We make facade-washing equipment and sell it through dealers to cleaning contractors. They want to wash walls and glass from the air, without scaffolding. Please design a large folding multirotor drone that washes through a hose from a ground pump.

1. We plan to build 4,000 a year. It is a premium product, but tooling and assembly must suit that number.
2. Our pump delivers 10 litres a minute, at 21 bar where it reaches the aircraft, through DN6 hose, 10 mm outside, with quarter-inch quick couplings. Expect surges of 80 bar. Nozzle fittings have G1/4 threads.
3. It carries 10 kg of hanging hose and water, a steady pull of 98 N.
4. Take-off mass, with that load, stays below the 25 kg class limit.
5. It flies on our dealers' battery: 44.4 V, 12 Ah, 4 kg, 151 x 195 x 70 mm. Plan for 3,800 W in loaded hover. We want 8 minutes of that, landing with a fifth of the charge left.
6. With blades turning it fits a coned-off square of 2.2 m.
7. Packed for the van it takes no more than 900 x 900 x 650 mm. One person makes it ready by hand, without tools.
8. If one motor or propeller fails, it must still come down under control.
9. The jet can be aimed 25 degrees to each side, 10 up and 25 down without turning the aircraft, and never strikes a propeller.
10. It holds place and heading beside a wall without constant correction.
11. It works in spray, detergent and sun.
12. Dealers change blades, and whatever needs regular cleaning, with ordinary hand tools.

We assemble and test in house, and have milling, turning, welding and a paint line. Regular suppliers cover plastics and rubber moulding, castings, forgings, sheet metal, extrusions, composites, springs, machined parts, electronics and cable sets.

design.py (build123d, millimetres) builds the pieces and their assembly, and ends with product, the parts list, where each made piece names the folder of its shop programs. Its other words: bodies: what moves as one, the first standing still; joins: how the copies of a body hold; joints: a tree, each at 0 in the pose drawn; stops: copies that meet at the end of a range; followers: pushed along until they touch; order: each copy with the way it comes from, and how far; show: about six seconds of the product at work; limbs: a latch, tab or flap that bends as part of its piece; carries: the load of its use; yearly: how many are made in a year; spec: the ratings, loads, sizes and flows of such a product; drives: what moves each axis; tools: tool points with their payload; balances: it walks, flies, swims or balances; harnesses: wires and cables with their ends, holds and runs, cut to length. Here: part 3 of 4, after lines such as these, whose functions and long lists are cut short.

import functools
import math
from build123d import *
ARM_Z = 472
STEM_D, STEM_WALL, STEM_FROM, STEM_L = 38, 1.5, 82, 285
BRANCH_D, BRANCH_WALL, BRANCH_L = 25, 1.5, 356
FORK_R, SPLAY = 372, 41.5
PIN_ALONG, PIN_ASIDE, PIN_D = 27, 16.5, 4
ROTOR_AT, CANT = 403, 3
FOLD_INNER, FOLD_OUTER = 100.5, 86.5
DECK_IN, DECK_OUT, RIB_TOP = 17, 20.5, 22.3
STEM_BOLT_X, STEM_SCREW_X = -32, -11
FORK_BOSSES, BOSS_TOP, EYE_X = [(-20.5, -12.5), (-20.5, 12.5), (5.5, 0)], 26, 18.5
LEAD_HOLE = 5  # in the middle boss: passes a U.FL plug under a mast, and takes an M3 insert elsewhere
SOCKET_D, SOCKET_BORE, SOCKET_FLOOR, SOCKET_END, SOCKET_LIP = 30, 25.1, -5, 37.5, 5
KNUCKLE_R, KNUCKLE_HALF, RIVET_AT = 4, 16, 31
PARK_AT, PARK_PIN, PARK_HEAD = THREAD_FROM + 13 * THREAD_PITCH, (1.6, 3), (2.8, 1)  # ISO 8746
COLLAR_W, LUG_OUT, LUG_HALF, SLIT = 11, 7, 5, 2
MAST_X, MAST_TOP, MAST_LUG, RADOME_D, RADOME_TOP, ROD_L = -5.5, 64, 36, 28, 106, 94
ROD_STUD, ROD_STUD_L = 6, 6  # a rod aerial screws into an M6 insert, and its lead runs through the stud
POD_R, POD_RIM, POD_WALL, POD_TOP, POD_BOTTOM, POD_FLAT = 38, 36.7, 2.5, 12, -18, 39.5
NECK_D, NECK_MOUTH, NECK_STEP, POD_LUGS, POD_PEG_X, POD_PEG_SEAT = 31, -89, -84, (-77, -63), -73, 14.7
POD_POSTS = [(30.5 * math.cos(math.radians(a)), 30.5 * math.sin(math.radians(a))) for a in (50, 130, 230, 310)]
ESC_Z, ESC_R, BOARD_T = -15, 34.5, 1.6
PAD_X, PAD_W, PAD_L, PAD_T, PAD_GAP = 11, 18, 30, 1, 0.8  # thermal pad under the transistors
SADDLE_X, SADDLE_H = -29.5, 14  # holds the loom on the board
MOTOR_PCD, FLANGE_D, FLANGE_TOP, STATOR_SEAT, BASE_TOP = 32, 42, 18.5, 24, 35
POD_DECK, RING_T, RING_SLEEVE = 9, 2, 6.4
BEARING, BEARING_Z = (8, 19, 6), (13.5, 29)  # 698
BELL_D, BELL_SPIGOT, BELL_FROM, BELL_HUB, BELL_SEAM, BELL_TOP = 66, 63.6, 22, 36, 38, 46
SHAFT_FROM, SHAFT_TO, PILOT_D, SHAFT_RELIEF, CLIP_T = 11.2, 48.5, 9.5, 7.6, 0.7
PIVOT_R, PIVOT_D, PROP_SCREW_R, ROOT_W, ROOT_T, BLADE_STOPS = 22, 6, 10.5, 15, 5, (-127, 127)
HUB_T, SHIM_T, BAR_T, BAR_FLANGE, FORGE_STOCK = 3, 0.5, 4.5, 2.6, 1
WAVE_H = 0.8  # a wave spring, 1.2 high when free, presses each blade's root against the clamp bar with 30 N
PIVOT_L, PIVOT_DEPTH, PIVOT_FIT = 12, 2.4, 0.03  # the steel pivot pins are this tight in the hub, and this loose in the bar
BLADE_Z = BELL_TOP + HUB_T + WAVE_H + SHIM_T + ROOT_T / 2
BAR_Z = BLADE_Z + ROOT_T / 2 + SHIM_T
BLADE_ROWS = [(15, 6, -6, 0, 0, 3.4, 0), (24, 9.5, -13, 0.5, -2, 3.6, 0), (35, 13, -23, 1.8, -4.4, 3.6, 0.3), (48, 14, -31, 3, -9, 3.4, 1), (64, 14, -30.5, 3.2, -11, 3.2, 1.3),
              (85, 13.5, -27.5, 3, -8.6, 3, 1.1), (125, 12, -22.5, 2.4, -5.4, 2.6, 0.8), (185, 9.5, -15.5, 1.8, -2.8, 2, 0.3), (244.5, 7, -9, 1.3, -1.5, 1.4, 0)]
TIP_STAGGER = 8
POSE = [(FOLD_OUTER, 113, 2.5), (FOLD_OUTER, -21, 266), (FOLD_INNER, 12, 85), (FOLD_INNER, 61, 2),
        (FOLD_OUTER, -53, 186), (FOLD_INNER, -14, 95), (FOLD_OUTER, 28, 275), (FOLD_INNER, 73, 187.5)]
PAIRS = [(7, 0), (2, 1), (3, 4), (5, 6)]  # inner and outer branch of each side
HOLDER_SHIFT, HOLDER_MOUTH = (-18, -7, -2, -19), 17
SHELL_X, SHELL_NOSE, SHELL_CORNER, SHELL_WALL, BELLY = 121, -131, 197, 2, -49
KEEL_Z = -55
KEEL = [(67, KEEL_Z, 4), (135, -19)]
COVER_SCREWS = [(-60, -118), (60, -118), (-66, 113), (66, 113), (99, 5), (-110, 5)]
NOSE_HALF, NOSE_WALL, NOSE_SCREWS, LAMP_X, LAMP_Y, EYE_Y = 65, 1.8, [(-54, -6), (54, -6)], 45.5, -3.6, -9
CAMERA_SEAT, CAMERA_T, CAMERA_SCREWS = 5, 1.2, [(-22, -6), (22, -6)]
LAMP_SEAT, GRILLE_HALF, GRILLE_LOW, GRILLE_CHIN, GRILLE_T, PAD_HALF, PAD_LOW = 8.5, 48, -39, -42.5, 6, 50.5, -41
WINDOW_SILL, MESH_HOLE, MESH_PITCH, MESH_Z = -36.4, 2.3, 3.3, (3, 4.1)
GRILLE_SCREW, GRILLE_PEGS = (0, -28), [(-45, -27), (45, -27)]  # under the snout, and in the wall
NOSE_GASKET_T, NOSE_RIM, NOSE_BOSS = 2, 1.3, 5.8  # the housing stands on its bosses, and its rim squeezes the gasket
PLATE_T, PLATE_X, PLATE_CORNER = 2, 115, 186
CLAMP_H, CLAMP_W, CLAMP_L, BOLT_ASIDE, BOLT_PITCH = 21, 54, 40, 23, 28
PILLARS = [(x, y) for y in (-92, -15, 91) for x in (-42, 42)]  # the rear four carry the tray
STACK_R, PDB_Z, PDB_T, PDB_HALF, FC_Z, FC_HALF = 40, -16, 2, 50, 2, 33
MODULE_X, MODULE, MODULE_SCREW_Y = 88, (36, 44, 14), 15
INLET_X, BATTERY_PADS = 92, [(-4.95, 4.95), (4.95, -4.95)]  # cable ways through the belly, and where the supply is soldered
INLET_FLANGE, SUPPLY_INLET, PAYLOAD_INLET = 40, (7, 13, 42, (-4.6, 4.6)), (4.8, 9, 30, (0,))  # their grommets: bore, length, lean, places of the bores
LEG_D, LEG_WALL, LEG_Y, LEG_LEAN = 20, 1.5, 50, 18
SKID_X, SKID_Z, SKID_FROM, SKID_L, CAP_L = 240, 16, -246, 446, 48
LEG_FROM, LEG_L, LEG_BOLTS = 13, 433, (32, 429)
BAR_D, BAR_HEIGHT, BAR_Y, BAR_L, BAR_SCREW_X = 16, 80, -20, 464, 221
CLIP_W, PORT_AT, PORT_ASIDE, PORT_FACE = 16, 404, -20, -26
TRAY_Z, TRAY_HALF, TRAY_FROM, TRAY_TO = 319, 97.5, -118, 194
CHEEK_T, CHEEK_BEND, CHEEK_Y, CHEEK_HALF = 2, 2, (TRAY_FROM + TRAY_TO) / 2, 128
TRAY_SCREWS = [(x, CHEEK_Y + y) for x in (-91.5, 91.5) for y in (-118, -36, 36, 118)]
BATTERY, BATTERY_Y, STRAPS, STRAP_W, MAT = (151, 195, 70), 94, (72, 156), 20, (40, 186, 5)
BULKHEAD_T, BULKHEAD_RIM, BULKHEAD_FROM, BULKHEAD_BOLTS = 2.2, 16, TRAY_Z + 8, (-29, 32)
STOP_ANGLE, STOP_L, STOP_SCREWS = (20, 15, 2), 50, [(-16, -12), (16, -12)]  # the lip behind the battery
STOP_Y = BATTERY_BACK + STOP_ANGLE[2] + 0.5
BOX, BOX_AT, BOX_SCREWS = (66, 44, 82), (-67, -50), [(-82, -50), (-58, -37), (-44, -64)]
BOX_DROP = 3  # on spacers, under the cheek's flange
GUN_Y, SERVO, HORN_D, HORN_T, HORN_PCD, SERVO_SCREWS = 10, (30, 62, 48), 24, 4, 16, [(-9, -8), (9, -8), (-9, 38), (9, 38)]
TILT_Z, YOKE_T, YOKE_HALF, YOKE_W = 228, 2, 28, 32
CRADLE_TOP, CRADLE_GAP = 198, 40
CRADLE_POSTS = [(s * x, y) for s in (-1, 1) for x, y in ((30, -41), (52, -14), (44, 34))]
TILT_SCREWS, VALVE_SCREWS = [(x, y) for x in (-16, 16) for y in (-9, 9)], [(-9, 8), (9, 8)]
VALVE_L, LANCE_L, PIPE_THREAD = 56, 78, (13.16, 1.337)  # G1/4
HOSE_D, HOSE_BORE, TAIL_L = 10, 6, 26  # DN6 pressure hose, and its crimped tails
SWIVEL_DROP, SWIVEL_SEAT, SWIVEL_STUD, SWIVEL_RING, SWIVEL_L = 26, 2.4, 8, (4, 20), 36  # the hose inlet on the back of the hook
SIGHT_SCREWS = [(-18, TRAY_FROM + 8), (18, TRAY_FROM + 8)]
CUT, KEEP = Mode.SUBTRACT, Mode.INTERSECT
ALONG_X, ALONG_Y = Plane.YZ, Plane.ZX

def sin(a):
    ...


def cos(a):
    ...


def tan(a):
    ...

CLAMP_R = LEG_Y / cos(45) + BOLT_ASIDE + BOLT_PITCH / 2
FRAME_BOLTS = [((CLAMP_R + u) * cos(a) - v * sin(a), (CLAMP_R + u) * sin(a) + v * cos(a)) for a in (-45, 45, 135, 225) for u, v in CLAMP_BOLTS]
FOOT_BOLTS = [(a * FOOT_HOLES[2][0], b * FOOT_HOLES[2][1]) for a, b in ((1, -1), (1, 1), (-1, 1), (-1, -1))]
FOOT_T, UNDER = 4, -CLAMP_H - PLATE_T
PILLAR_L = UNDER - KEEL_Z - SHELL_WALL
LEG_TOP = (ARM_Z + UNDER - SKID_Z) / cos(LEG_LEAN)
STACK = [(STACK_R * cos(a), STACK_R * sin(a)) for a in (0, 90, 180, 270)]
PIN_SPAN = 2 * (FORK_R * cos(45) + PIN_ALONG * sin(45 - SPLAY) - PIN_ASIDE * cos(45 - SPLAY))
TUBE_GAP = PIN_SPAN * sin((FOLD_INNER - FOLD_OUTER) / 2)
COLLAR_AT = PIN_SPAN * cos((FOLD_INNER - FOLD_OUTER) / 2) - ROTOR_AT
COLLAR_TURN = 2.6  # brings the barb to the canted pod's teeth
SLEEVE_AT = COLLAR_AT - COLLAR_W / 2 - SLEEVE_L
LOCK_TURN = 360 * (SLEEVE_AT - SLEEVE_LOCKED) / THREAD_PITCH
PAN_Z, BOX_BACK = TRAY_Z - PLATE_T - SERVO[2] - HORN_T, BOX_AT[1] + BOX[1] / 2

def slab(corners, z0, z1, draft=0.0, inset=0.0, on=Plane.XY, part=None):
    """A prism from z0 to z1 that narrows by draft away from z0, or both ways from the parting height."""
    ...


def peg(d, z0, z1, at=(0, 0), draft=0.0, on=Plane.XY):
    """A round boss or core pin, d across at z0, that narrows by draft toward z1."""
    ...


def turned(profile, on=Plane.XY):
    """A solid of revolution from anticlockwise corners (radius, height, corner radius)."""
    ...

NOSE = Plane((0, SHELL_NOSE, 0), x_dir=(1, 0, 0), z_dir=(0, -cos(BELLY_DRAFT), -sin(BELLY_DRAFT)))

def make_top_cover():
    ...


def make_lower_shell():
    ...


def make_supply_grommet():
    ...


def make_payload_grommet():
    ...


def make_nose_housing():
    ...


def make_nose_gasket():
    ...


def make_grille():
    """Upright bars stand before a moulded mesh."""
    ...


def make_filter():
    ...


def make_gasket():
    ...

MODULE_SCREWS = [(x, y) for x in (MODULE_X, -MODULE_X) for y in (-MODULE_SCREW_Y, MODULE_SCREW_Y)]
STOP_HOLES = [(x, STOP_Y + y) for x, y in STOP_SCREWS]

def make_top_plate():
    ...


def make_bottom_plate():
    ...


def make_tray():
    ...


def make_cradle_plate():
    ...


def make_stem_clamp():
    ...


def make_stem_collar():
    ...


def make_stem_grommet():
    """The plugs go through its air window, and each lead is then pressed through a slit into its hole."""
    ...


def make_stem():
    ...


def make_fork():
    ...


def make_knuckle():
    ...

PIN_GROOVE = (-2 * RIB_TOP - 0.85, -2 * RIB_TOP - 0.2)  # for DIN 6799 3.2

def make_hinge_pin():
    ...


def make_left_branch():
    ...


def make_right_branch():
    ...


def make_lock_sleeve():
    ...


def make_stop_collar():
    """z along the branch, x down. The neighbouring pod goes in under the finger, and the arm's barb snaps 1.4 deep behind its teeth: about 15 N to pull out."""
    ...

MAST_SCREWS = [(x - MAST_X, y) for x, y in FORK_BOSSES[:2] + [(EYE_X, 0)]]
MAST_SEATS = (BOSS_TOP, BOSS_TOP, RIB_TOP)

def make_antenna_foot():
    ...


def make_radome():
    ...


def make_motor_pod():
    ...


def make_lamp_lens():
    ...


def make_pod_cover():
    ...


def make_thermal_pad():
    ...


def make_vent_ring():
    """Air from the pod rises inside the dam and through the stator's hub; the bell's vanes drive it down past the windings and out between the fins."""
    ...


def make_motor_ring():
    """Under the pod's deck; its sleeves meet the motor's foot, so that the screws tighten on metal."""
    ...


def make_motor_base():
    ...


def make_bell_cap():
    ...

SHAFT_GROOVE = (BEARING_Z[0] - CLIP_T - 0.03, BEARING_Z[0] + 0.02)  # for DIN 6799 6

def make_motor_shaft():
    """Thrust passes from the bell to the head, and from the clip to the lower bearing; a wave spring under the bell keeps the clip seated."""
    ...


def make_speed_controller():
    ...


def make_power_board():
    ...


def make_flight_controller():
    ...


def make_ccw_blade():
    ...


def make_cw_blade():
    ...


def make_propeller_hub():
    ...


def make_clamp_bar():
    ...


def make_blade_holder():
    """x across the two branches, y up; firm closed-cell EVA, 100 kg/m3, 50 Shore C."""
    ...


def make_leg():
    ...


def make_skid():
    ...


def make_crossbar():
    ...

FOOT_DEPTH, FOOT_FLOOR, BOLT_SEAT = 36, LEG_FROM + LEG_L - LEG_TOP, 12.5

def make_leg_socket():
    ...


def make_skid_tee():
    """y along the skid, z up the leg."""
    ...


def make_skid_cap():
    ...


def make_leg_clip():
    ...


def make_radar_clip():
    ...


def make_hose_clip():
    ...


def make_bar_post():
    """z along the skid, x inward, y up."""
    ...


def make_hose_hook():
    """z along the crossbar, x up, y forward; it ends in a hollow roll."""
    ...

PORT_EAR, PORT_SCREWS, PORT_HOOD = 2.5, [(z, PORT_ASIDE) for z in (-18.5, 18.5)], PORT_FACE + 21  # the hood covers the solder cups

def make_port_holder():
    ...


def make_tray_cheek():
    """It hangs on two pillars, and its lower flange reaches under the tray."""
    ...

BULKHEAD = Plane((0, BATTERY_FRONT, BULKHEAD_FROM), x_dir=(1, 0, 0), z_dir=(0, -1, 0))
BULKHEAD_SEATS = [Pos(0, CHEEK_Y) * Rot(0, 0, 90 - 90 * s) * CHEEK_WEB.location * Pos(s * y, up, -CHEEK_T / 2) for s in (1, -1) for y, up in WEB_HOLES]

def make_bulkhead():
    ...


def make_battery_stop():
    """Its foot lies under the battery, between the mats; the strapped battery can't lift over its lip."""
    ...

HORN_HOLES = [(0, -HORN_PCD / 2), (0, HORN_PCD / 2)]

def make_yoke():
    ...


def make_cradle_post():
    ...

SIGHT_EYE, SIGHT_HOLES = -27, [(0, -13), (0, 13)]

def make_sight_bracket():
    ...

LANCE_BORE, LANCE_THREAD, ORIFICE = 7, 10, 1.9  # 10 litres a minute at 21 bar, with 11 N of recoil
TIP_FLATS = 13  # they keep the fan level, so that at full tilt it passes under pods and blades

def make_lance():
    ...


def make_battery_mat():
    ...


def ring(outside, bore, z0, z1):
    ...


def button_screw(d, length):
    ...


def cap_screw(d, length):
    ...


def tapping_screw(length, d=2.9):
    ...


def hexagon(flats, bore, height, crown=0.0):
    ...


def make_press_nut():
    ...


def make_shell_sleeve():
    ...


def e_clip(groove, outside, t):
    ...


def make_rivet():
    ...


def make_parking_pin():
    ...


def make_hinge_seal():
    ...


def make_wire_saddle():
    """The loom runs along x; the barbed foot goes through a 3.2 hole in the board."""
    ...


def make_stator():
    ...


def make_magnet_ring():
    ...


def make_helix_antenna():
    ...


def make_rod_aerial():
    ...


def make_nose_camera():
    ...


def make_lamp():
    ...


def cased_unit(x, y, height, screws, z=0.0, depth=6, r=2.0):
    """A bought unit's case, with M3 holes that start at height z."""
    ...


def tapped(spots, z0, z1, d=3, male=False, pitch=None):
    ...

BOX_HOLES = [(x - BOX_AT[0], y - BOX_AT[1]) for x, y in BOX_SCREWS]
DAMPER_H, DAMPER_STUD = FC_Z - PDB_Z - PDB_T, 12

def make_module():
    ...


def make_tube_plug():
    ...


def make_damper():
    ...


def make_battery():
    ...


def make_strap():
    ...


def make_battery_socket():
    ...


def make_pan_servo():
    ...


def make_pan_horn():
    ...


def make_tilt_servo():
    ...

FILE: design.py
def make_tilt_horns():
    with BuildPart() as p:
        add([peg(8, -YOKE_HALF, YOKE_HALF)] + [peg(HORN_D, s * YOKE_HALF, s * (YOKE_HALF - HORN_T - 0.2)) for s in (-1, 1)])
        with GridLocations(HORN_PCD, 0, 2, 1):
            Hole(1.5)
    return p.part


VALVE_Y, VALVE_H = VALVE_SCREWS[0][1], 14
PORT_SEAL, PORT_GAP = 1.5, 1.2  # each G1/4 end tightens on a flat seal at the floor of its port
PORT_DEPTH = LANCE_THREAD + PORT_GAP


def make_valve():
    with BuildPart() as p:
        add(cased_unit((-14, 14), (VALVE_Y - VALVE_L / 2, VALVE_Y + VALVE_L / 2), 24, VALVE_SCREWS, depth=7))
        add(peg(27, 24, 38, (0, VALVE_Y)))
        add(peg(LANCE_BORE, -50, 50, (VALVE_H, 0), on=ALONG_Y), mode=CUT)
        add([peg(PIPE_THREAD[0], VALVE_Y + s * VALVE_L / 2, VALVE_Y + s * (VALVE_L / 2 - PORT_DEPTH), (VALVE_H, 0), on=ALONG_Y) for s in (-1, 1)], mode=CUT)
    return p.part


def make_coupler():
    r = PIPE_THREAD[0] / 2
    with BuildPart() as p:  # quarter-inch quick coupler for a spray tip; a ring stands for its locking balls
        add(hexagon(19, 2 * r, PORT_DEPTH))
        add(turned([(3.5, PORT_DEPTH), (9, PORT_DEPTH), (9, 16), (11.5, 16, 1), (11.5, 34, 1), (5.9, 34), (5.9, 26), (5.2, 26), (5.2, 24), (5.9, 24), (5.9, 18), (3.5, 18)]))
        add(Pos(0, 0, 30.5) * hexagon(TIP_FLATS + 0.1, LANCE_BORE, 4), mode=CUT)
    return p.part


def make_spray_tip():
    with BuildPart() as p:
        add(turned([(3.5, 18), (5.85, 18), (5.85, 23.95), (5.15, 23.95), (5.15, 26.05), (5.85, 26.05), (5.85, 34.5), (9.5, 34.5), (9, 44), (4, 44), (ORIFICE / 2, 41), (ORIFICE / 2, 39), (3.5, 36)]))
        add(Pos(0, 0, 31) * hexagon(TIP_FLATS, LANCE_BORE, 4))
        add(slab([(0, 41), (1.2, 44.5), (-1.2, 44.5)], -10, 10, on=ALONG_X), mode=CUT)
    return p.part


def make_hose_inlet():
    """The swivel's fixed part: an M8 stud, a cross-drilled journal and a G1/4 outlet."""
    start, stop = SWIVEL_RING
    with BuildPart() as p:
        add([peg(SWIVEL_STUD, -16, 0), peg(20, 0, start), peg(13, start, stop), Pos(0, 0, stop) * hexagon(19, LANCE_BORE, SWIVEL_L - stop)])
        add([peg(LANCE_BORE, start + 3, SWIVEL_L), peg(HOSE_BORE, -8, 8, (0, (start + stop) / 2), on=ALONG_X), peg(PIPE_THREAD[0], SWIVEL_L - PORT_DEPTH, SWIVEL_L)], mode=CUT)
    return p.part


def make_inlet_plug():
    start, stop = SWIVEL_RING
    middle = (start + stop) / 2
    with BuildPart() as p:
        add([peg(23, start + 0.05, stop - 0.05), Pos(0, 0, middle) * turned([(0, 0), (5.8, 0), (5.8, 19), (4.8, 21), (5.8, 23), (5.8, 31), (0, 31)], ALONG_X)])
        add([peg(13.06, start, stop), peg(18, middle - 4, middle + 4), peg(LANCE_BORE, 0, 31, (0, middle), on=ALONG_X)], mode=CUT)
    return p.part


def make_hose_tail():
    r, bore = PIPE_THREAD[0] / 2, HOSE_BORE / 2
    with BuildPart() as p:
        add([hexagon(17, HOSE_BORE, 6), turned([(bore, -LANCE_THREAD), (r, -LANCE_THREAD), (r, 6), (7, 7), (7, TAIL_L, 0.8), (bore, TAIL_L)])])
    return p.part


def make_sight_camera():
    with BuildPart() as p:
        add([cased_unit((-11, 11), (-18, 18), 16, SIGHT_HOLES, r=4), turned([(0, 16), (7, 16), (7, 24), (5.5, 24), (5, 23), (0, 23.6)])])
    return p.part


# ---------------------------------------------------------------- places

FLIP, TO_FRONT, TO_BACK = Rot(180, 0, 0), Rot(90, 0, 0), Rot(-90, 0, 0)
HUB = Pos(0, 0, ARM_Z)
FACE = HUB * NOSE.location
KEEL_SLOPE = math.degrees(math.atan2(KEEL[1][1] - KEEL_Z, KEEL[1][0] - KEEL[0][0]))
INLETS = [HUB * Rot(0, 0, side) * Pos(INLET_X, 0, KEEL_Z + (INLET_X - KEEL[0][0]) * tan(KEEL_SLOPE)) * Rot(0, -KEEL_SLOPE, 0) * Rot(0, 0, heading) * Rot(0, inlet[2], 0)
          for side, heading, inlet in ((0, 105, SUPPLY_INLET), (180, 180, PAYLOAD_INLET))]
STEMS = [HUB * Rot(0, 0, 90 * k - 45) for k in range(4)]
FORKS = [stem * Pos(FORK_R, 0, 0) for stem in STEMS]
MASTS = [fork * Pos(MAST_X, 0, 0) for fork in FORKS[::2]]
SIDES = [-1, 1] * 4
SOCKETS = [FORKS[n // 2] * Rot(0, 0, side * SPLAY) * Pos(PIN_ALONG, 0, 0) for n, side in enumerate(SIDES)]
PINS = [socket * Pos(0, side * PIN_ASIDE, 0) for socket, side in zip(SOCKETS, SIDES)]
BRANCHES = [pin * Rot(0, 0, side * pose[0]) * Pos(0, -side * PIN_ASIDE, 0) for pin, side, pose in zip(PINS, SIDES, POSE)]
KNUCKLES = [place * Rot(90 - 90 * side, 0, 0) for place, side in zip(BRANCHES, SIDES)]
COLLARS = [place * Pos(COLLAR_AT, 0, 0) * Rot(-side * COLLAR_TURN, 0, 0) * Rot(0, 90, 0) * Rot(180 * (n != 1), 0, 0) for n, (place, side) in enumerate(zip(BRANCHES, SIDES))]
PODS = [place * Pos(ROTOR_AT, 0, 0) * Rot(side * CANT, 0, 0) for place, side in zip(BRANCHES, SIDES)]
ROTORS = [pod * Rot(0, 0, pose[1] - 90 * (n // 2) + 45 - side * (SPLAY + pose[0])) for n, (pod, side, pose) in enumerate(zip(PODS, SIDES, POSE))]
PIVOTS = [rotor * Rot(0, 0, half) * Pos(PIVOT_R, 0, BLADE_Z) for rotor in ROTORS for half in (0, 180)]


def blade_swing(bar, pair):
    """How far a stowed blade is turned from its flying place; the two tips close in and overlap."""
    swing = (pair - bar + 180) % 360 - 180
    toe = math.degrees((PIVOT_R * abs(sin(swing)) - TIP_STAGGER / 2) / BLADE_ROWS[-1][0])
    return swing + math.copysign(toe, swing)


SWINGS = [blade_swing(bar + half, pair) for _, bar, pair in POSE for half in (0, 180)]
BLADES = [pivot * Rot(0, 0, swing) for pivot, swing in zip(PIVOTS, SWINGS)]
HOLDERS = [BRANCHES[n] * Pos(PIN_SPAN * cos((FOLD_INNER - FOLD_OUTER) / 2) / 2 + shift, -SIDES[n] * TUBE_GAP / 2, 0) * ALONG_X.location for (n, _), shift in zip(PAIRS, HOLDER_SHIFT)]
LEGS = [Rot(0, 0, turn) * Pos(SKID_X, y, SKID_Z) * Rot(0, -LEG_LEAN, 0) for turn in (0, 180) for y in (-LEG_Y, LEG_Y)]


def on_leg(k, height, turn=0):
    return LEGS[k] * Pos(0, 0, (height - SKID_Z) / cos(LEG_LEAN)) * Rot(0, 0, turn)


POSTS = [Pos(s * SKID_X, BAR_Y, SKID_Z) * Rot(0, 0, 90 + 90 * s) * TO_FRONT for s in (1, -1)]
HOOK = Pos(0, BAR_Y, BAR_HEIGHT) * Plane((0, 0, 0), x_dir=(0, 0, 1), z_dir=(1, 0, 0)).location
PORT_PLACE = on_leg(0, PORT_AT)
# Clamp bands on the landing gear: copy, what it grips, place, diameter
BANDS = [("Bar post-1", "Skid-1", POSTS[0], LEG_D), ("Bar post-2", "Skid-2", POSTS[1], LEG_D), ("Hose hook-1", "Crossbar-1", HOOK, BAR_D),
         ("Port holder-1", "Leg-1", PORT_PLACE, LEG_D), ("Radar clip-1", "Leg-1", on_leg(0, 310, 90), LEG_D), ("Leg clip-1", "Leg-4", on_leg(3, 345, -60) * FLIP, LEG_D),
         ("Hose clip-1", "Leg-3", on_leg(2, PORT_AT, 180), LEG_D)]
BAND_BOLTS = [place * Pos(d / 2 + LUG_OUT, 0, 0) for _, _, place, d in BANDS]
ARM_BOLTS = [place for collar, pod in zip(COLLARS, PODS) for place in (collar * Pos(BRANCH_D / 2 + LUG_OUT, 0, 0), *(pod * Pos(x, 0, -BRANCH_D / 2 - LUG_OUT) * FLIP for x in POD_LUGS))]
LEG_BOLT_PLACES = [leg * Pos(0, 0, z) * Rot(0, 0, 180 * (k % 2)) for k, leg in enumerate(LEGS) for z in LEG_BOLTS]
IN_FOOT = [abs(x) > abs(y) for x, y in FRAME_BOLTS]
PAN, TILT = Pos(0, GUN_Y, PAN_Z), Pos(0, GUN_Y, TILT_Z)
CRADLE_FLOOR = CRADLE_TOP - PLATE_T - CRADLE_GAP
LANCE = Pos(0, GUN_Y + VALVE_Y - VALVE_L / 2 + LANCE_THREAD, CRADLE_FLOOR + VALVE_H) * TO_FRONT
HOSE_END = Pos(0, GUN_Y + VALVE_Y + VALVE_L / 2, CRADLE_FLOOR + VALVE_H) * TO_BACK
SWIVEL = HOOK * Pos(-SWIVEL_DROP, -SWIVEL_SEAT, 0) * TO_FRONT * Rot(0, 0, 180)
TAILS = [HOSE_END, SWIVEL * Pos(0, 0, SWIVEL_L)]
SIGHT = Pos(0, TRAY_FROM, TRAY_Z) * TO_FRONT
BOARDS = HUB * Rot(0, 0, -45)


def copies(piece, places):
    return [Part(piece.wrapped.Moved(place.wrapped)) for place in places]


def each(places, *local):
    return [place * shift for place in places for shift in local]


def spots(points, z, turn=Location()):
    return [Pos(x, y, z) * turn for x, y in points]

if __name__ == "__main__":
    nut, screw_6, screw_8, screw_10, screw_16 = hexagon(5.5, 3, 2.4, 1.6), *(button_screw(3, length) for length in (6, 8, 10, 16))
    short_tapping, tapping = tapping_screw(6.5), tapping_screw(9.5)
    module = make_module()
    assembly = Compound(children=[
        HUB * Pos(0, 0, UNDER) * make_bottom_plate(),  # Bottom plate-1
        HUB * Pos(0, 0, CLAMP_H) * make_top_plate(),  # Top plate-1
        HUB * make_top_cover(),  # Top cover-1
        HUB * make_lower_shell(),  # Lower shell-1
        INLETS[0] * make_supply_grommet(),  # Supply grommet-1
        INLETS[1] * make_payload_grommet(),  # Payload grommet-1
        HUB * Pos(0, 0, -UNDER) * make_gasket(),  # Gasket-1
        *copies(make_stem_clamp(), each(STEMS, Pos(CLAMP_R, 0, 0) * FLIP, Pos(CLAMP_R, 0, 0))),  # Stem clamp
        *copies(Part([peg(3, 0, 5)]), each(STEMS, Pos(CLAMP_R, 0, -CLAMP_H))),  # Stem dowel
        *copies(cap_screw(3, 55), spots(FRAME_BOLTS, ARM_Z - UNDER)),  # Frame bolt
        *copies(nut, [Pos(x, y, ARM_Z + UNDER - FOOT_T * foot) * FLIP for (x, y), foot in zip(FRAME_BOLTS, IN_FOOT)]),  # Frame nut
        *copies(make_press_nut(), spots(COVER_SCREWS, ARM_Z + CLAMP_H, FLIP) + spots(FOOT_BOLTS, ARM_Z - CLAMP_H) + spots(STACK + MODULE_SCREWS, ARM_Z + UNDER, FLIP) + [FACE * Pos(*GRILLE_SCREW, -SHELL_WALL) * FLIP]),  # Press nut
        *copies(screw_6, spots(COVER_SCREWS, ARM_Z - UNDER + 1.4)),  # Cover screw
        *copies(hexagon(8, 4, PILLAR_L), spots(PILLARS, ARM_Z + UNDER - PILLAR_L)),  # Pillar
        *copies(make_shell_sleeve(), spots(PILLARS, ARM_Z + KEEL_Z)),  # Shell sleeve
        *copies(button_screw(4, 12), spots(PILLARS, ARM_Z - CLAMP_H) + spots(PILLARS[:2], ARM_Z + KEEL_Z, FLIP) + spots(PILLARS[2:], ARM_Z + KEEL_Z - CHEEK_T, FLIP)),  # Pillar screw
        BOARDS * Pos(0, 0, PDB_Z) * make_power_board(),  # Power board-1
        BOARDS * Pos(0, 0, FC_Z) * make_flight_controller(),  # Flight controller-1
        *copies(ring(6, 3.2, 0, PDB_Z + CLAMP_H), spots(STACK, ARM_Z - CLAMP_H)),  # Board spacer
        *copies(make_damper(), spots(STACK, ARM_Z + PDB_Z + PDB_T)),  # Damper
        *copies(screw_6, spots(STACK, ARM_Z + FC_Z + BOARD_T)),  # Board screw
        HUB * Pos(MODULE_X, 0, -CLAMP_H) * module,  # RTK receiver-1
        HUB * Pos(-MODULE_X, 0, -CLAMP_H) * module,  # Radio link-1
        *copies(button_screw(3, 20), spots(MODULE_SCREWS, ARM_Z - CLAMP_H + MODULE[2])),  # Module screw
        FACE * make_nose_housing(),  # Nose housing-1
        FACE * Pos(0, 0, (NOSE_RIM - NOSE_GASKET_T) / 2) * make_nose_gasket(),  # Nose gasket-1
        FACE * make_grille(),  # Grille-1
        FACE * Pos(0, 0, -0.5) * make_filter(),  # Filter-1
        FACE * make_nose_camera(),  # Nose camera-1
        *copies(tapping_screw(6.5, 2.2), each([FACE], *spots(CAMERA_SCREWS, CAMERA_SEAT - CAMERA_T, FLIP))),  # Nose camera screw
        *copies(make_lamp(), [FACE * Pos(s * LAMP_X, LAMP_Y, LAMP_SEAT - 1) for s in (-1, 1)]),  # Nose lamp
        *copies(tapping, each([FACE], *spots(NOSE_SCREWS, -SHELL_WALL, FLIP))),  # Nose screw
        FACE * Pos(*GRILLE_SCREW, MESH_Z[1]) * screw_8,  # Grille screw-1
        *copies(make_stem(), each(STEMS, Pos(STEM_FROM, 0, 0))),  # Stem
        *copies(make_stem_collar(), each(STEMS, Pos(SHELL_CORNER * cos(45), 0, 0) * ALONG_X.location)),  # Stem collar
        *copies(make_stem_grommet(), each(STEMS, Pos(STEM_FROM, 0, 0) * ALONG_X.location)),  # Stem grommet
        *copies(make_fork(), FORKS),  # Fork
        *copies(cap_screw(3, 50), each(FORKS, Pos(STEM_BOLT_X, 0, RIB_TOP))),  # Fork bolt
        *copies(nut, each(FORKS, Pos(STEM_BOLT_X, 0, -RIB_TOP) * FLIP)),  # Fork nut
        *copies(short_tapping, each(FORKS, Pos(STEM_SCREW_X, 0, RIB_TOP)) + each(FORKS[1::2], *spots(FORK_BOSSES[:2], BOSS_TOP))),  # Fork screw
        *copies(ring(LEAD_HOLE, 3, -4, 0), each(FORKS[1::2], Pos(*FORK_BOSSES[2], BOSS_TOP))),  # Fork insert
        *copies(screw_6, each(FORKS[1::2], Pos(*FORK_BOSSES[2], BOSS_TOP))),  # Blanking screw
        *copies(make_antenna_foot(), MASTS),  # Antenna foot
        *copies(make_radome(), each(MASTS, Pos(0, 0, MAST_TOP))),  # Radome
        *copies(make_helix_antenna(), each(MASTS, Pos(0, 0, MAST_TOP + 3))),  # Helix antenna
        *copies(tapping, each(MASTS, *(Pos(x, y, seat + 2) for (x, y), seat in zip(MAST_SCREWS, MAST_SEATS)))),  # Antenna screw
        *copies(ring(ROD_STUD + 1, ROD_STUD, -ROD_STUD_L, 0), each(FORKS[1::2], Pos(EYE_X, 0, -RIB_TOP) * FLIP)),  # Aerial insert
        *copies(make_rod_aerial(), each(FORKS[1::2], Pos(EYE_X, 0, -RIB_TOP))),  # Rod aerial
        *copies(make_hinge_pin(), each(PINS, Pos(0, 0, RIB_TOP))),  # Hinge pin
        *copies(e_clip(3.2, 7, 0.6), each(PINS, Pos(0, 0, RIB_TOP + PIN_GROOVE[0] + 0.03))),  # Hinge clip
        *copies(ring(9, 4.3, 0, 0.8), each(PINS, Pos(0, 0, DECK_IN - 0.85), Pos(0, 0, 0.05 - DECK_IN))),  # Hinge washer
        *copies(make_hinge_seal(), each(SOCKETS, Pos(SOCKET_FLOOR + 1.45, 0, 0) * ALONG_X.location)),  # Hinge seal
        *copies(make_knuckle(), KNUCKLES),  # Knuckle
        *copies(make_rivet(), each(KNUCKLES, Pos(RIVET_AT, 0, 0) * TO_BACK)),  # Knuckle rivet
        *copies(make_parking_pin(), each(KNUCKLES, Pos(PARK_AT, BRANCH_D / 2, 0) * TO_BACK)),  # Parking pin
        *copies(make_right_branch(), BRANCHES[::2]),  # Right branch
        *copies(make_left_branch(), BRANCHES[1::2]),  # Left branch
        *copies(make_lock_sleeve(), each(KNUCKLES, Pos(SLEEVE_AT, 0, 0) * ALONG_X.location * Rot(0, 0, LOCK_TURN))),  # Lock sleeve
        *copies(make_stop_collar(), COLLARS),  # Stop collar
        *copies(screw_16, each(ARM_BOLTS, Pos(0, -LUG_HALF, 0) * TO_FRONT)),  # Arm bolt
        *copies(nut, each(ARM_BOLTS, Pos(0, LUG_HALF, 0) * TO_BACK)),  # Arm nut
        *copies(make_motor_pod(), PODS),  # Motor pod
        *copies(short_tapping, each(PODS, Pos(POD_PEG_X, 0, POD_PEG_SEAT))),  # Pod screw
        *copies(make_lamp_lens(), PODS),  # Lamp lens
        *copies(make_speed_controller(), each(PODS, Pos(0, 0, ESC_Z))),  # Speed controller
        *copies(make_wire_saddle(), each(PODS, Pos(SADDLE_X, 0, ESC_Z + BOARD_T))),  # Wire saddle
        *copies(make_thermal_pad(), each(PODS, Pos(PAD_X, 0, ESC_Z - PAD_GAP))),  # Thermal pad
        *copies(make_pod_cover(), PODS),  # Pod cover
        *copies(tapping_screw(13), each(PODS, *spots(POD_POSTS, POD_BOTTOM - 2, FLIP))),  # Pod cover screw
        *copies(make_vent_ring(), PODS),  # Vent ring
        *copies(make_motor_base(), PODS),  # Motor base
        *copies(make_motor_ring(), PODS),  # Motor ring
        *copies(button_screw(3, 12), each(PODS, *(Rot(0, 0, a) * Pos(MOTOR_PCD / 2, 0, POD_DECK - RING_T) * FLIP for a in range(45, 360, 90)))),  # Motor screw
        *copies(make_stator(), PODS),  # Stator
        *copies(ring(BEARING[1], 12, 0, BEARING[2]), each(PODS, *(Pos(0, 0, z) for z in BEARING_Z))),  # Bearing outer
        *copies(ring(11.5, BEARING[0], 0, BEARING[2]), each(ROTORS, *(Pos(0, 0, z) for z in BEARING_Z))),  # Bearing inner
        *copies(ring(11.2, BEARING[0] + 0.2, BASE_TOP, BELL_HUB), ROTORS),  # Preload washer
        *copies(make_motor_shaft(), ROTORS),  # Motor shaft
        *copies(e_clip(6, 12, CLIP_T), each(ROTORS, Pos(0, 0, SHAFT_GROOVE[0] + 0.02))),  # Shaft clip
        *copies(make_bell_cap(), ROTORS),  # Bell cap
        *copies(make_magnet_ring(), ROTORS),  # Magnet ring
        *copies(make_propeller_hub(), each(ROTORS, Pos(0, 0, BELL_TOP))),  # Propeller hub
        *copies(make_clamp_bar(), each(ROTORS, Pos(0, 0, BAR_Z))),  # Clamp bar
        *copies(button_screw(3, 20), each(ROTORS, *(Pos(s * PROP_SCREW_R, 0, BAR_Z + BAR_T) for s in (-1, 1)))),  # Propeller screw
        *copies(Part([peg(PIVOT_D, 0, PIVOT_L)]), each(PIVOTS, Pos(0, 0, BELL_TOP - BLADE_Z + 0.1))),  # Pivot pin
        *copies(ring(12, 6.4, 0, WAVE_H), each(PIVOTS, Pos(0, 0, BELL_TOP + HUB_T - BLADE_Z))),  # Pivot spring
        *copies(ring(14, PIVOT_D + 0.2, 0, SHIM_T), each(PIVOTS, Pos(0, 0, ROOT_T / 2), Pos(0, 0, -ROOT_T / 2 - SHIM_T))),  # Blade washer
        *copies(make_cw_blade(), [place for k, place in enumerate(BLADES) if SIDES[k // 2] < 0]),  # CW blade
        *copies(make_ccw_blade(), [place for k, place in enumerate(BLADES) if SIDES[k // 2] > 0]),  # CCW blade
        *copies(make_blade_holder(), HOLDERS),  # Blade holder
        *copies(make_leg_socket(), each(LEGS, Pos(0, 0, LEG_TOP))),  # Leg socket
        *copies(screw_8, spots(FOOT_BOLTS, ARM_Z + UNDER - FOOT_T, FLIP)),  # Socket screw
        *copies(make_leg(), each(LEGS, Pos(0, 0, LEG_FROM) * Rot(0, -90, 0))),  # Leg
        *copies(make_skid_tee(), [leg * Rot(0, 0, 180 * (k % 2)) for k, leg in enumerate(LEGS)]),  # Skid tee
        *copies(button_screw(3, 30), each(LEG_BOLT_PLACES, Pos(0, -BOLT_SEAT, 0) * TO_FRONT)),  # Leg bolt
        *copies(nut, each(LEG_BOLT_PLACES, Pos(0, BOLT_SEAT, 0) * TO_BACK)),  # Leg nut
        *copies(make_skid(), [Pos(s * SKID_X, SKID_FROM, SKID_Z) * Rot(0, 0, 90) for s in (1, -1)]),  # Skid
        *copies(make_skid_cap(), each([Pos(s * SKID_X, SKID_FROM, SKID_Z) for s in (1, -1)], TO_BACK, Pos(0, SKID_L, 0) * TO_FRONT)),  # Skid cap
        *copies(make_bar_post(), POSTS),  # Bar post
        Pos(-BAR_L / 2, BAR_Y, BAR_HEIGHT) * make_crossbar(),  # Crossbar-1
        *copies(tapping_screw(25), [Pos(s * BAR_SCREW_X, BAR_Y, BAR_HEIGHT + BAR_D / 2) for s in (1, -1)]),  # Crossbar screw
        *copies(make_tube_plug(), [Pos(s * BAR_L / 2, BAR_Y, BAR_HEIGHT) * Rot(0, 90 * s, 0) for s in (1, -1)]),  # Crossbar plug
        HOOK * make_hose_hook(),  # Hose hook-1
        PORT_PLACE * make_port_holder(),  # Port holder-1
        PORT_PLACE * make_battery_socket(),  # Battery socket-1
        *copies(tapping, [PORT_PLACE * Pos(x, PORT_FACE, z) * TO_FRONT for z, x in PORT_SCREWS]),  # Port screw
        BANDS[4][2] * make_radar_clip(),  # Radar clip-1
        BANDS[5][2] * make_leg_clip(),  # Leg clip-1
        BANDS[6][2] * make_hose_clip(),  # Hose clip-1
        *copies(screw_16, each(BAND_BOLTS, Pos(0, -LUG_HALF, 0) * TO_FRONT)),  # Band bolt
        *copies(nut, each(BAND_BOLTS, Pos(0, LUG_HALF, 0) * TO_BACK)),  # Band nut
        *copies(make_tray_cheek(), [Pos(0, CHEEK_Y) * Rot(0, 0, turn) for turn in (0, 180)]),  # Tray cheek
        BULKHEAD.location * make_bulkhead(),  # Bulkhead-1
        *copies(screw_10, each(BULKHEAD_SEATS, Pos(0, 0, CHEEK_T))),  # Bulkhead screw
        *copies(nut, each(BULKHEAD_SEATS, Pos(0, 0, -0.11 - BULKHEAD_T) * FLIP)),  # Bulkhead nut
        Pos(0, 0, TRAY_Z - PLATE_T) * make_tray(),  # Tray-1
        *copies(screw_6, spots(TRAY_SCREWS, TRAY_Z - PLATE_T - CHEEK_T, FLIP)),  # Tray screw
        *copies(make_press_nut(), spots(TRAY_SCREWS, TRAY_Z)),  # Tray nut
        Pos(0, STOP_Y, TRAY_Z) * Rot(0, 0, 180) * make_battery_stop(),  # Battery stop-1
        *copies(screw_10, spots(STOP_HOLES, TRAY_Z + STOP_ANGLE[2])),  # Stop screw
        *copies(nut, spots(STOP_HOLES, TRAY_Z - PLATE_T, FLIP)),  # Stop nut
        *copies(make_battery_mat(), spots([(-48, BATTERY_Y), (48, BATTERY_Y)], TRAY_Z)),  # Battery mat
        Pos(0, BATTERY_Y, TRAY_Z + MAT[2]) * make_battery(),  # Battery-1
        *copies(make_strap(), [Pos(0, y, TRAY_Z) for y in STRAPS]),  # Battery strap
        SIGHT * make_sight_bracket(),  # Sight bracket-1
        SIGHT * Pos(0, SIGHT_EYE, 8) * make_sight_camera(),  # Sight camera-1
        *copies(screw_6, each([SIGHT * Pos(0, SIGHT_EYE, 0)], *spots(SIGHT_HOLES, 5.5, FLIP))),  # Camera screw
        *copies(screw_10, spots(SIGHT_SCREWS, TRAY_Z - PLATE_T - 3, FLIP)),  # Sight screw
        *copies(nut, spots(SIGHT_SCREWS, TRAY_Z)),  # Sight nut
        Pos(*BOX_AT, TRAY_Z - PLATE_T - BOX_DROP - BOX[2]) * cased_unit((-BOX[0] / 2, BOX[0] / 2), (-BOX[1] / 2, BOX[1] / 2), BOX[2], BOX_HOLES, BOX[2], -7, 4),  # Payload controller-1
        *copies(ring(8, 3.2, 0, BOX_DROP), spots(BOX_SCREWS, TRAY_Z - PLATE_T - BOX_DROP)),  # Controller spacer
        *copies(screw_10, spots(BOX_SCREWS, TRAY_Z)),  # Controller screw
        *copies(screw_8, spots([(x, GUN_Y + y) for x, y in SERVO_SCREWS], TRAY_Z)),  # Payload screw
        PAN * Pos(0, 0, HORN_T) * make_pan_servo(),  # Pan servo-1
        PAN * make_pan_horn(),  # Pan horn-1
        PAN * make_yoke(),  # Yoke-1
        TILT * ALONG_X.location * make_tilt_horns(),  # Tilt horns-1
        *copies(screw_6, each([PAN], *spots(HORN_HOLES, -YOKE_T, FLIP)) + [TILT * Pos(s * (YOKE_HALF + YOKE_T), y, 0) * Rot(0, 90 * s, 0) for s in (1, -1) for _, y in HORN_HOLES]),  # Horn screw
        Pos(0, GUN_Y, CRADLE_TOP) * make_tilt_servo(),  # Tilt servo-1
        *copies(make_cradle_plate(), [Pos(0, GUN_Y, z - PLATE_T) for z in (CRADLE_TOP, CRADLE_FLOOR)]),  # Cradle plate
        *copies(make_cradle_post(), [Pos(x, GUN_Y + y, CRADLE_FLOOR + CRADLE_GAP / 2) for x, y in CRADLE_POSTS]),  # Cradle post
        *copies(cap_screw(3, 50), each([Pos(0, GUN_Y, 0)], *spots(CRADLE_POSTS, CRADLE_TOP))),  # Cradle bolt
        *copies(nut, each([Pos(0, GUN_Y, 0)], *spots(CRADLE_POSTS, CRADLE_FLOOR - PLATE_T, FLIP))),  # Cradle nut
        *copies(screw_8, each([Pos(0, GUN_Y, 0)], *spots(TILT_SCREWS, CRADLE_TOP - PLATE_T, FLIP), *spots(VALVE_SCREWS, CRADLE_FLOOR - PLATE_T, FLIP))),  # Cradle screw
        Pos(0, GUN_Y, CRADLE_FLOOR) * make_valve(),  # Water valve-1
        LANCE * make_lance(),  # Lance-1
        LANCE * Pos(0, 0, LANCE_L - LANCE_THREAD) * make_coupler(),  # Tip coupler-1
        LANCE * Pos(0, 0, LANCE_L - LANCE_THREAD) * make_spray_tip(),  # Spray tip-1
        *copies(ring(13, 8, 0, PORT_SEAL), [LANCE * Pos(0, 0, -PORT_SEAL), LANCE * Pos(0, 0, LANCE_L)] + each(TAILS, Pos(0, 0, -LANCE_THREAD - PORT_SEAL))),  # Port seal
        *copies(make_hose_tail(), TAILS),  # Hose tail
        SWIVEL * make_hose_inlet(),  # Hose inlet-1
        SWIVEL * make_inlet_plug(),  # Hose plug-1
        SWIVEL * Pos(0, 0, -2 * SWIVEL_SEAT) * FLIP * hexagon(13, SWIVEL_STUD, 6.8, 2.4),  # Inlet nut-1
    ])


# ---------------------------------------------------------------- product

def at(place, *point):
    return [round(v, 3) for v in (place * Pos(*(point or (0, 0, 0)))).position]


def way(place, *vector):
    return [round(v, 6) for v in ((place * Pos(*vector)).position - place.position).normalized()]


def move(place, *vector):
    return [round(v * math.hypot(*vector), 3) for v in way(place, *vector)]


def named(piece, count, group=0):
    """The copies of a piece in that group, where each group has count of them."""
    return [f"{piece}-{group * count + k + 1}" for k in range(count)]


def made(material, finish, *names, **more):
    return {name: {"folder": name.lower().replace(" ", "_"), "material": material, "finish": finish, **more} for name in names}


def bought(what, *names, **more):
    steel = {"material": "stainless steel 304", "finish": "stainless steel"} if what.startswith(("ISO", "DIN", "TAPPING")) else {}
    return {name: {"bought": what, **steel, **more} for name in names}


def put(names, origin=None, travel=30, **more):
    return {"put": [names] if isinstance(names, str) else names, **({"from": origin, "travel": travel} if origin else {}), **more}


def pipe_thread(start, end, male=False):
    return {"male": male, "d": PIPE_THREAD[0], "pitch": PIPE_THREAD[1], "from": start, "to": end}


BLACK, CARBON, ORANGE = "#2c2c2e plastic", "#353537 plastic", "#f07020 plastic"
UP, DOWN, RIGHT, LEFT, FRONT, BACK = [0, 0, 1], [0, 0, -1], [1, 0, 0], [-1, 0, 0], [0, -1, 0], [0, 1, 0]
MOTOR = "frameless brushless outrunner motor 6010, 24 slots 28 poles, 130 rpm/V, 50 V 770 W"
MOTOR_BEARING = "sealed stainless ball bearing 698 2RS, 8 x 19 x 6"
NOZZLE = "non-turning quick coupler G1/4 with 25 degree fan tip, 1.9 mm orifice, 200 bar"
HOSE_SWIVEL = "90 degree hose swivel 200 bar, quick plug to G1/4, with M8 stud"
PAN_SERVO, TILT_SERVO = "waterproof servo 12 V 6 N m", "waterproof two-shaft servo 12 V 6 N m"

pieces = {
    **made("phenolic laminate", CARBON, "Bottom plate", "Top plate", "Tray", "Cradle plate", "Stem", "Right branch", "Left branch", "Leg", "Skid"),
    **made("PC-ABS", "white plastic", "Top cover", "Lower shell"),
    **made("PC-ABS", "#4a4e52 plastic", "Nose housing"),
    **made("ASA", "#1e1e20 plastic", "Grille", "Radome", "Antenna foot"),
    **made("ASA", ORANGE, "Sight bracket", "Cradle post"),
    **made("PA6-GF30", BLACK, "Knuckle", "Stop collar", "Motor pod", "Skid tee", "Bar post", "Hose hook", "Port holder", "Leg clip", "Radar clip", "Hose clip"),
    **made("PA6-GF30", BLACK, "Fork", "Lock sleeve", "Bulkhead"),
    **made("PA6-GF30", "#444446 plastic", "CW blade", "CCW blade"),
    **made("PA6-GF30", "#d0281e plastic", "Vent ring"),
    **made("PC", "#d6d6d0 plastic", "Lamp lens"),  # frosted
    **made("rubber EPDM", "black rubber", "Stem collar", "Stem grommet", "Supply grommet", "Payload grommet", "Skid cap"),
    **made("silicone", "grey rubber", "Thermal pad"),
    **made("foam", "#48484a plastic", "Blade holder", "Gasket", "Nose gasket", "Filter", "Battery mat"),
    **made("aluminium 6063-T6", "aluminium", "Stem clamp", "Crossbar", "Battery stop"),
    **made("aluminium 5052-H32", "aluminium", "Tray cheek"),
    **made("aluminium 5052-H32", "black paint", "Yoke"),
    **made("aluminium 6061-T6", "black anodised", "Bell cap"),
    **made("aluminium 7075-T6", "black anodised", "Propeller hub", "Clamp bar"),
    **made("aluminium A380", "black paint", "Pod cover", "Leg socket", "Motor base"),
    **made("aluminium A380", "aluminium", "Motor ring"),
    **made("stainless steel 420", "stainless steel", "Motor shaft"),
    **made("stainless steel 304", "stainless steel", "Hinge pin"),
    **made("stainless steel 304", "stainless steel", "Lance", threads=[pipe_thread([0, 0, z], [0, 0, z + LANCE_THREAD], True) for z in (0, LANCE_L - LANCE_THREAD)]),
    **made("FR4", "green", "Power board", "Flight controller", "Speed controller"),
    **bought("ISO7380 M3x6", "Cover screw", "Board screw", "Camera screw", "Horn screw", "Blanking screw", "Tray screw"),
    **bought("ISO7380 M3x8", "Socket screw", "Payload screw", "Cradle screw"),
    **bought("ISO7380 M3x8", "Grille screw", finish="blackened steel"),
    **bought("ISO7380 M3x10", "Controller screw", finish="blackened steel"),
    **bought("ISO7380 M3x10", "Sight screw", "Bulkhead screw", "Stop screw"),
    **bought("ISO7380 M3x12", "Motor screw"),
    **bought("ISO7380 M3x16", "Arm bolt", "Band bolt"),
    **bought("ISO7380 M3x20", "Propeller screw", "Module screw"),
    **bought("ISO7380 M3x30", "Leg bolt"),
    **bought("ISO4762 M3x50", "Fork bolt", "Cradle bolt"),
    **bought("ISO4762 M3x55", "Frame bolt"),
    **bought("ISO7380 M4x12", "Pillar screw"),
    **bought("TAPPING 2.2x6.5", "Nose camera screw"),
    **bought("TAPPING 2.9x6.5", "Fork screw", "Pod screw"),  # in a tube's wall they only locate; bond, bolt and clamp carry the load
    **bought("TAPPING 2.9x9.5", "Nose screw", "Antenna screw", "Port screw"),
    **bought("TAPPING 2.9x13", "Pod cover screw"),
    **bought("TAPPING 2.9x25", "Crossbar screw"),
    **bought("ISO10511 M3", "Frame nut", "Fork nut", "Arm nut", "Leg nut", "Band nut", "Sight nut", "Cradle nut", "Bulkhead nut", "Stop nut"),
    **bought("ISO7040 M8", "Inlet nut"),
    **bought("knurled brass heat-set insert M3, 5 x 4", "Fork insert", material="brass C360", finish="brass", grams=0.4, threads=tapped([(0, 0)], 0, -4)),
    **bought("INSERT M6x6", "Aerial insert"),
    **bought("CLINCH M3", "Press nut", "Tray nut"),  # the broaching kind for laminate and plastic, with a knurled shank
    **bought("ISO2338 3x5", "Stem dowel"),
    **bought("ISO2338 6x12", "Pivot pin"),
    **bought("nested wave washer 6.4 x 12, three layers of 0.1, free height 1.2, 30 N at 0.8", "Pivot spring", material="stainless spring steel 301", finish="stainless steel", grams=0.2),
    **bought("DIN6799 3.2", "Hinge clip"),
    **bought("DIN6799 6", "Shaft clip"),
    **bought("NYLON M4", "Hinge washer"),
    **bought("ORING 19x3", "Hinge seal"),
    **bought(MOTOR_BEARING, "Bearing outer", material="stainless steel 420", finish="stainless steel", grams=4.8),
    **bought(MOTOR_BEARING, "Bearing inner", material="stainless steel 420", finish="stainless steel", grams=2.4),
    **bought("nested wave washer 8.2 x 11.2, free height 1.8, 20 N at 1.0", "Preload washer", material="stainless spring steel 301", finish="stainless steel", grams=0.15),
    **bought("push-mount cable clip for a 7 mm bundle and a 3.2 mm hole", "Wire saddle", material="PA6", finish="white plastic", grams=0.4, flexible=True),
    **bought("LED 5", "Nose lamp", finish="#f0e68c plastic"),
    **bought("round head grooved pin ISO 8746, 1.6 x 3", "Parking pin", material="stainless steel 304", finish="stainless steel", grams=0.08),
    **bought("countersunk drive rivet 3 x 4.6", "Knuckle rivet", material="stainless steel 304", finish="stainless steel", grams=0.3),
    **bought("PTFE washer 6.2 x 14 x 0.5", "Blade washer", material="PTFE", finish="white plastic", grams=0.1),
    **bought("ribbed plug for 16 x 1.5 tube", "Crossbar plug", material="TPE", finish="black rubber", grams=1),
    **bought("nylon spacer 3.2 x 6 x 5", "Board spacer", material="PA6", finish="white plastic", grams=0.1),
    **bought("aluminium spacer 3.2 x 8 x 3", "Controller spacer", material="aluminium 6061-T6", finish="aluminium", grams=0.3),
    **bought("hexagon pillar M4 x 30", "Pillar", material="aluminium 6061-T6", finish="aluminium", grams=3.6, threads=tapped([(0, 0)], 0, PILLAR_L, 4)),
    **bought("knurled aluminium compression limiter 4.5 x 6.5 x 2", "Shell sleeve", material="aluminium 6061-T6", finish="aluminium", grams=0.1),
    **bought("vibration damper 7 x 16, M3 stud and M3 socket", "Damper", finish="#3060b0 plastic", grams=2, threads=tapped([(0, 0)], 0, -DAMPER_STUD, male=True) + tapped([(0, 0)], DAMPER_H, DAMPER_H - 5.5)),
    **bought(MOTOR, "Stator", finish="copper", grams=135),
    **bought(MOTOR, "Magnet ring", finish="black paint", grams=50),
    **bought("two-antenna RTK receiver module 5 V 1 W", "RTK receiver", finish="aluminium", grams=45),
    **bought("2.4 GHz control and video radio module 5 V 2 W", "Radio link", finish="aluminium", grams=50),
    **bought("GNSS helix antenna 22 x 35 with I2C compass, 5 V 0.05 W, with leads", "Helix antenna", finish="copper", grams=12),
    **bought("2.4 GHz rod antenna with M6 stud and lead", "Rod aerial", finish="#1e1e20 plastic", grams=14, threads=tapped([(0, 0)], 0, ROD_STUD_L, ROD_STUD, True, 1)),
    **bought("wide-angle camera module 14 x 14 with two mounting ears, 5 V 0.6 W", "Nose camera", finish="black plastic", grams=6),
    **bought("waterproof camera 5 V 1 W", "Sight camera", finish="black plastic", grams=22, threads=tapped(SIGHT_HOLES, 0, 6)),
    **bought("lithium polymer battery 12S 44.4 V 12 Ah with protection, thermistor and lead", "Battery", finish="black plastic", grams=4000),
    **bought("hook-and-loop strap 20 x 520", "Battery strap", material="fabric", finish="black fabric", grams=12),

    **bought("flanged anti-spark panel socket, 7 mm contacts, 500 V 150 A", "Battery socket", material="PA6", finish="#f0b020 plastic", grams=18),
    **bought("sealed servo and valve controller, 50 V in, 12 V 5 A out, fused", "Payload controller", finish="black plastic", grams=210, threads=tapped(BOX_HOLES, BOX[2], BOX[2] - 7)),
    **bought(PAN_SERVO, "Pan servo", finish="black plastic", grams=150, threads=tapped(SERVO_SCREWS, SERVO[2], SERVO[2] - 7)),
    **bought(PAN_SERVO, "Pan horn", finish="aluminium", grams=10, threads=tapped(HORN_HOLES, 0, HORN_T)),
    **bought(TILT_SERVO, "Tilt servo", finish="black plastic", grams=145, threads=tapped(TILT_SCREWS, 0, 7)),
    **bought(TILT_SERVO, "Tilt horns", finish="aluminium", grams=20, threads=[t for s in (-1, 1) for t in tapped([(y, x) for x, y in HORN_HOLES], s * YOKE_HALF, s * (YOKE_HALF - HORN_T))]),
    **bought("stainless solenoid valve G1/4, normally closed, 100 bar, 12 V 8 W", "Water valve", material="stainless steel 316", finish="black paint", grams=240,
             threads=tapped(VALVE_SCREWS, 0, 7) + [pipe_thread([0, VALVE_Y + s * VALVE_L / 2, VALVE_H], [0, VALVE_Y + s * (VALVE_L / 2 - PORT_DEPTH), VALVE_H]) for s in (-1, 1)]),
    **bought(NOZZLE, "Tip coupler", material="stainless steel 304", finish="stainless steel", grams=55, threads=[pipe_thread([0, 0, 0], [0, 0, PORT_DEPTH])]),
    **bought(NOZZLE, "Spray tip", material="stainless steel 304", finish="stainless steel", grams=14),
    **bought("EPDM sealing washer 8 x 13 x 1.5", "Port seal", material="rubber EPDM", finish="black rubber", grams=0.2),
    **bought("crimped swivel hose tail DN6, G1/4, 200 bar", "Hose tail", material="stainless steel 304", finish="stainless steel", grams=30, threads=[pipe_thread([0, 0, 0], [0, 0, -LANCE_THREAD], True)]),
    **bought(HOSE_SWIVEL, "Hose inlet", material="stainless steel 304", finish="stainless steel", grams=50,
             threads=tapped([(0, 0)], 0, -16, SWIVEL_STUD, True, 1.25) + [pipe_thread([0, 0, SWIVEL_L], [0, 0, SWIVEL_L - PORT_DEPTH])]),
    **bought(HOSE_SWIVEL, "Hose plug", material="stainless steel 304", finish="stainless steel", grams=36),
}

bodies, joins, joints, limbs, followers, stops, drives, order = {"frame": ["Bottom plate-1"]}, [], [], [], [], [], [], []
BRANCH_NAMES = [f"{'Left' if side > 0 else 'Right'} branch-{n // 2 + 1}" for n, side in enumerate(SIDES)]
BLADE_NAMES = [f"{'CCW' if SIDES[k // 2] > 0 else 'CW'} blade-{2 * (k // 4) + k % 2 + 1}" for k in range(16)]
OUTER_OPEN = {f"fold {n + 1}": FOLD_OUTER for _, n in PAIRS}
INNER_OPEN = {f"fold {n + 1}": FOLD_INNER for n, _ in PAIRS}
SPREAD = {f"blade {k + 1}": -swing for k, swing in enumerate(SWINGS)}

# Centre frame, stems and forks
press_nuts = named("Press nut", 19)
cover_nuts, foot_nuts, deck_nuts, grille_nuts = press_nuts[:6], press_nuts[6:10], press_nuts[10:18], press_nuts[18:]
joins += [[name, sheet, "press"] for sheet, names in (("Top plate-1", cover_nuts), ("Bottom plate-1", foot_nuts + deck_nuts), ("Lower shell-1", grille_nuts), ("Tray-1", named("Tray nut", 8))) for name in names]
joins += [[sleeve, "Lower shell-1", "press"] for sleeve in named("Shell sleeve", 6)]
joins += [[f"{cable} grommet-1", "Lower shell-1", "glue"] for cable in ("Supply", "Payload")]
joins += [["Gasket-1", "Top plate-1", "glue"], ["Nose gasket-1", "Lower shell-1", "glue"]]  # both are cut from self-adhesive foam
joins += [[lamp, "Nose housing-1", "glue"] for lamp in named("Nose lamp", 2)]
for k, stem in enumerate(STEMS):
    i, mast, outward, inward = k + 1, k // 2 + 1, way(stem, 1, 0, 0), way(stem, -1, 0, 0)
    joins += [[f"Stem dowel-{i}", f"Stem clamp-{2 * k + 1}", "press"], [f"Stem collar-{i}", f"Stem-{i}", "press"], [f"Stem grommet-{i}", f"Stem-{i}", "press"], [f"Fork-{i}", f"Stem-{i}", "glue"]]
    joins += [[seal, f"Fork-{i}", "glue"] for seal in named("Hinge seal", 2, k)]
    steps = [put(f"Stem-{i}"), put(f"Stem collar-{i}", inward, 70), put(f"Fork-{i}", outward, 50), put([f"Fork bolt-{i}", f"Fork screw-{i}"], UP, 55), put(f"Fork nut-{i}", DOWN)]
    steps += [put(f"Hinge seal-{n + 1}", way(SOCKETS[n], 1, 0, 0), 50) for n in (2 * k, 2 * k + 1)]
    if k % 2:
        joins += [[f"{kind} insert-{mast}", f"Fork-{i}", "press"] for kind in ("Aerial", "Fork")]
        steps += [put(f"Aerial insert-{mast}", DOWN), put(f"Rod aerial-{mast}", DOWN), put(f"Fork insert-{mast}", UP), put([f"Blanking screw-{mast}", *named("Fork screw", 2, mast + 1)], UP)]
    else:
        joins += [[f"{piece}-{mast}", f"Antenna foot-{mast}", "glue"] for piece in ("Helix antenna", "Radome")]
        steps += [put(f"Antenna foot-{mast}", UP), put(named("Antenna screw", 3, mast - 1), UP, 55), put(f"Helix antenna-{mast}", UP), put(f"Radome-{mast}", UP, 45)]
    order += [{"group": f"stem {i}", "steps": steps}]
order += [put("Bottom plate-1"), put(deck_nuts, DOWN), put(foot_nuts + named("Board spacer", 4), UP), put(named("Pillar", 6), DOWN), put(named("Pillar screw", 6), UP), put("Power board-1", UP), put(named("Damper", 4), UP),
          put("Flight controller-1", UP), put(named("Board screw", 4), UP), put(["RTK receiver-1", "Radio link-1"], UP), put(named("Module screw", 4), UP),
          put(named("Stem clamp", 8)[::2], UP), put(named("Stem dowel", 4), UP), *[put(f"@stem {k + 1}", UP, 50) for k in range(4)], put(named("Stem clamp", 8)[1::2], UP)]
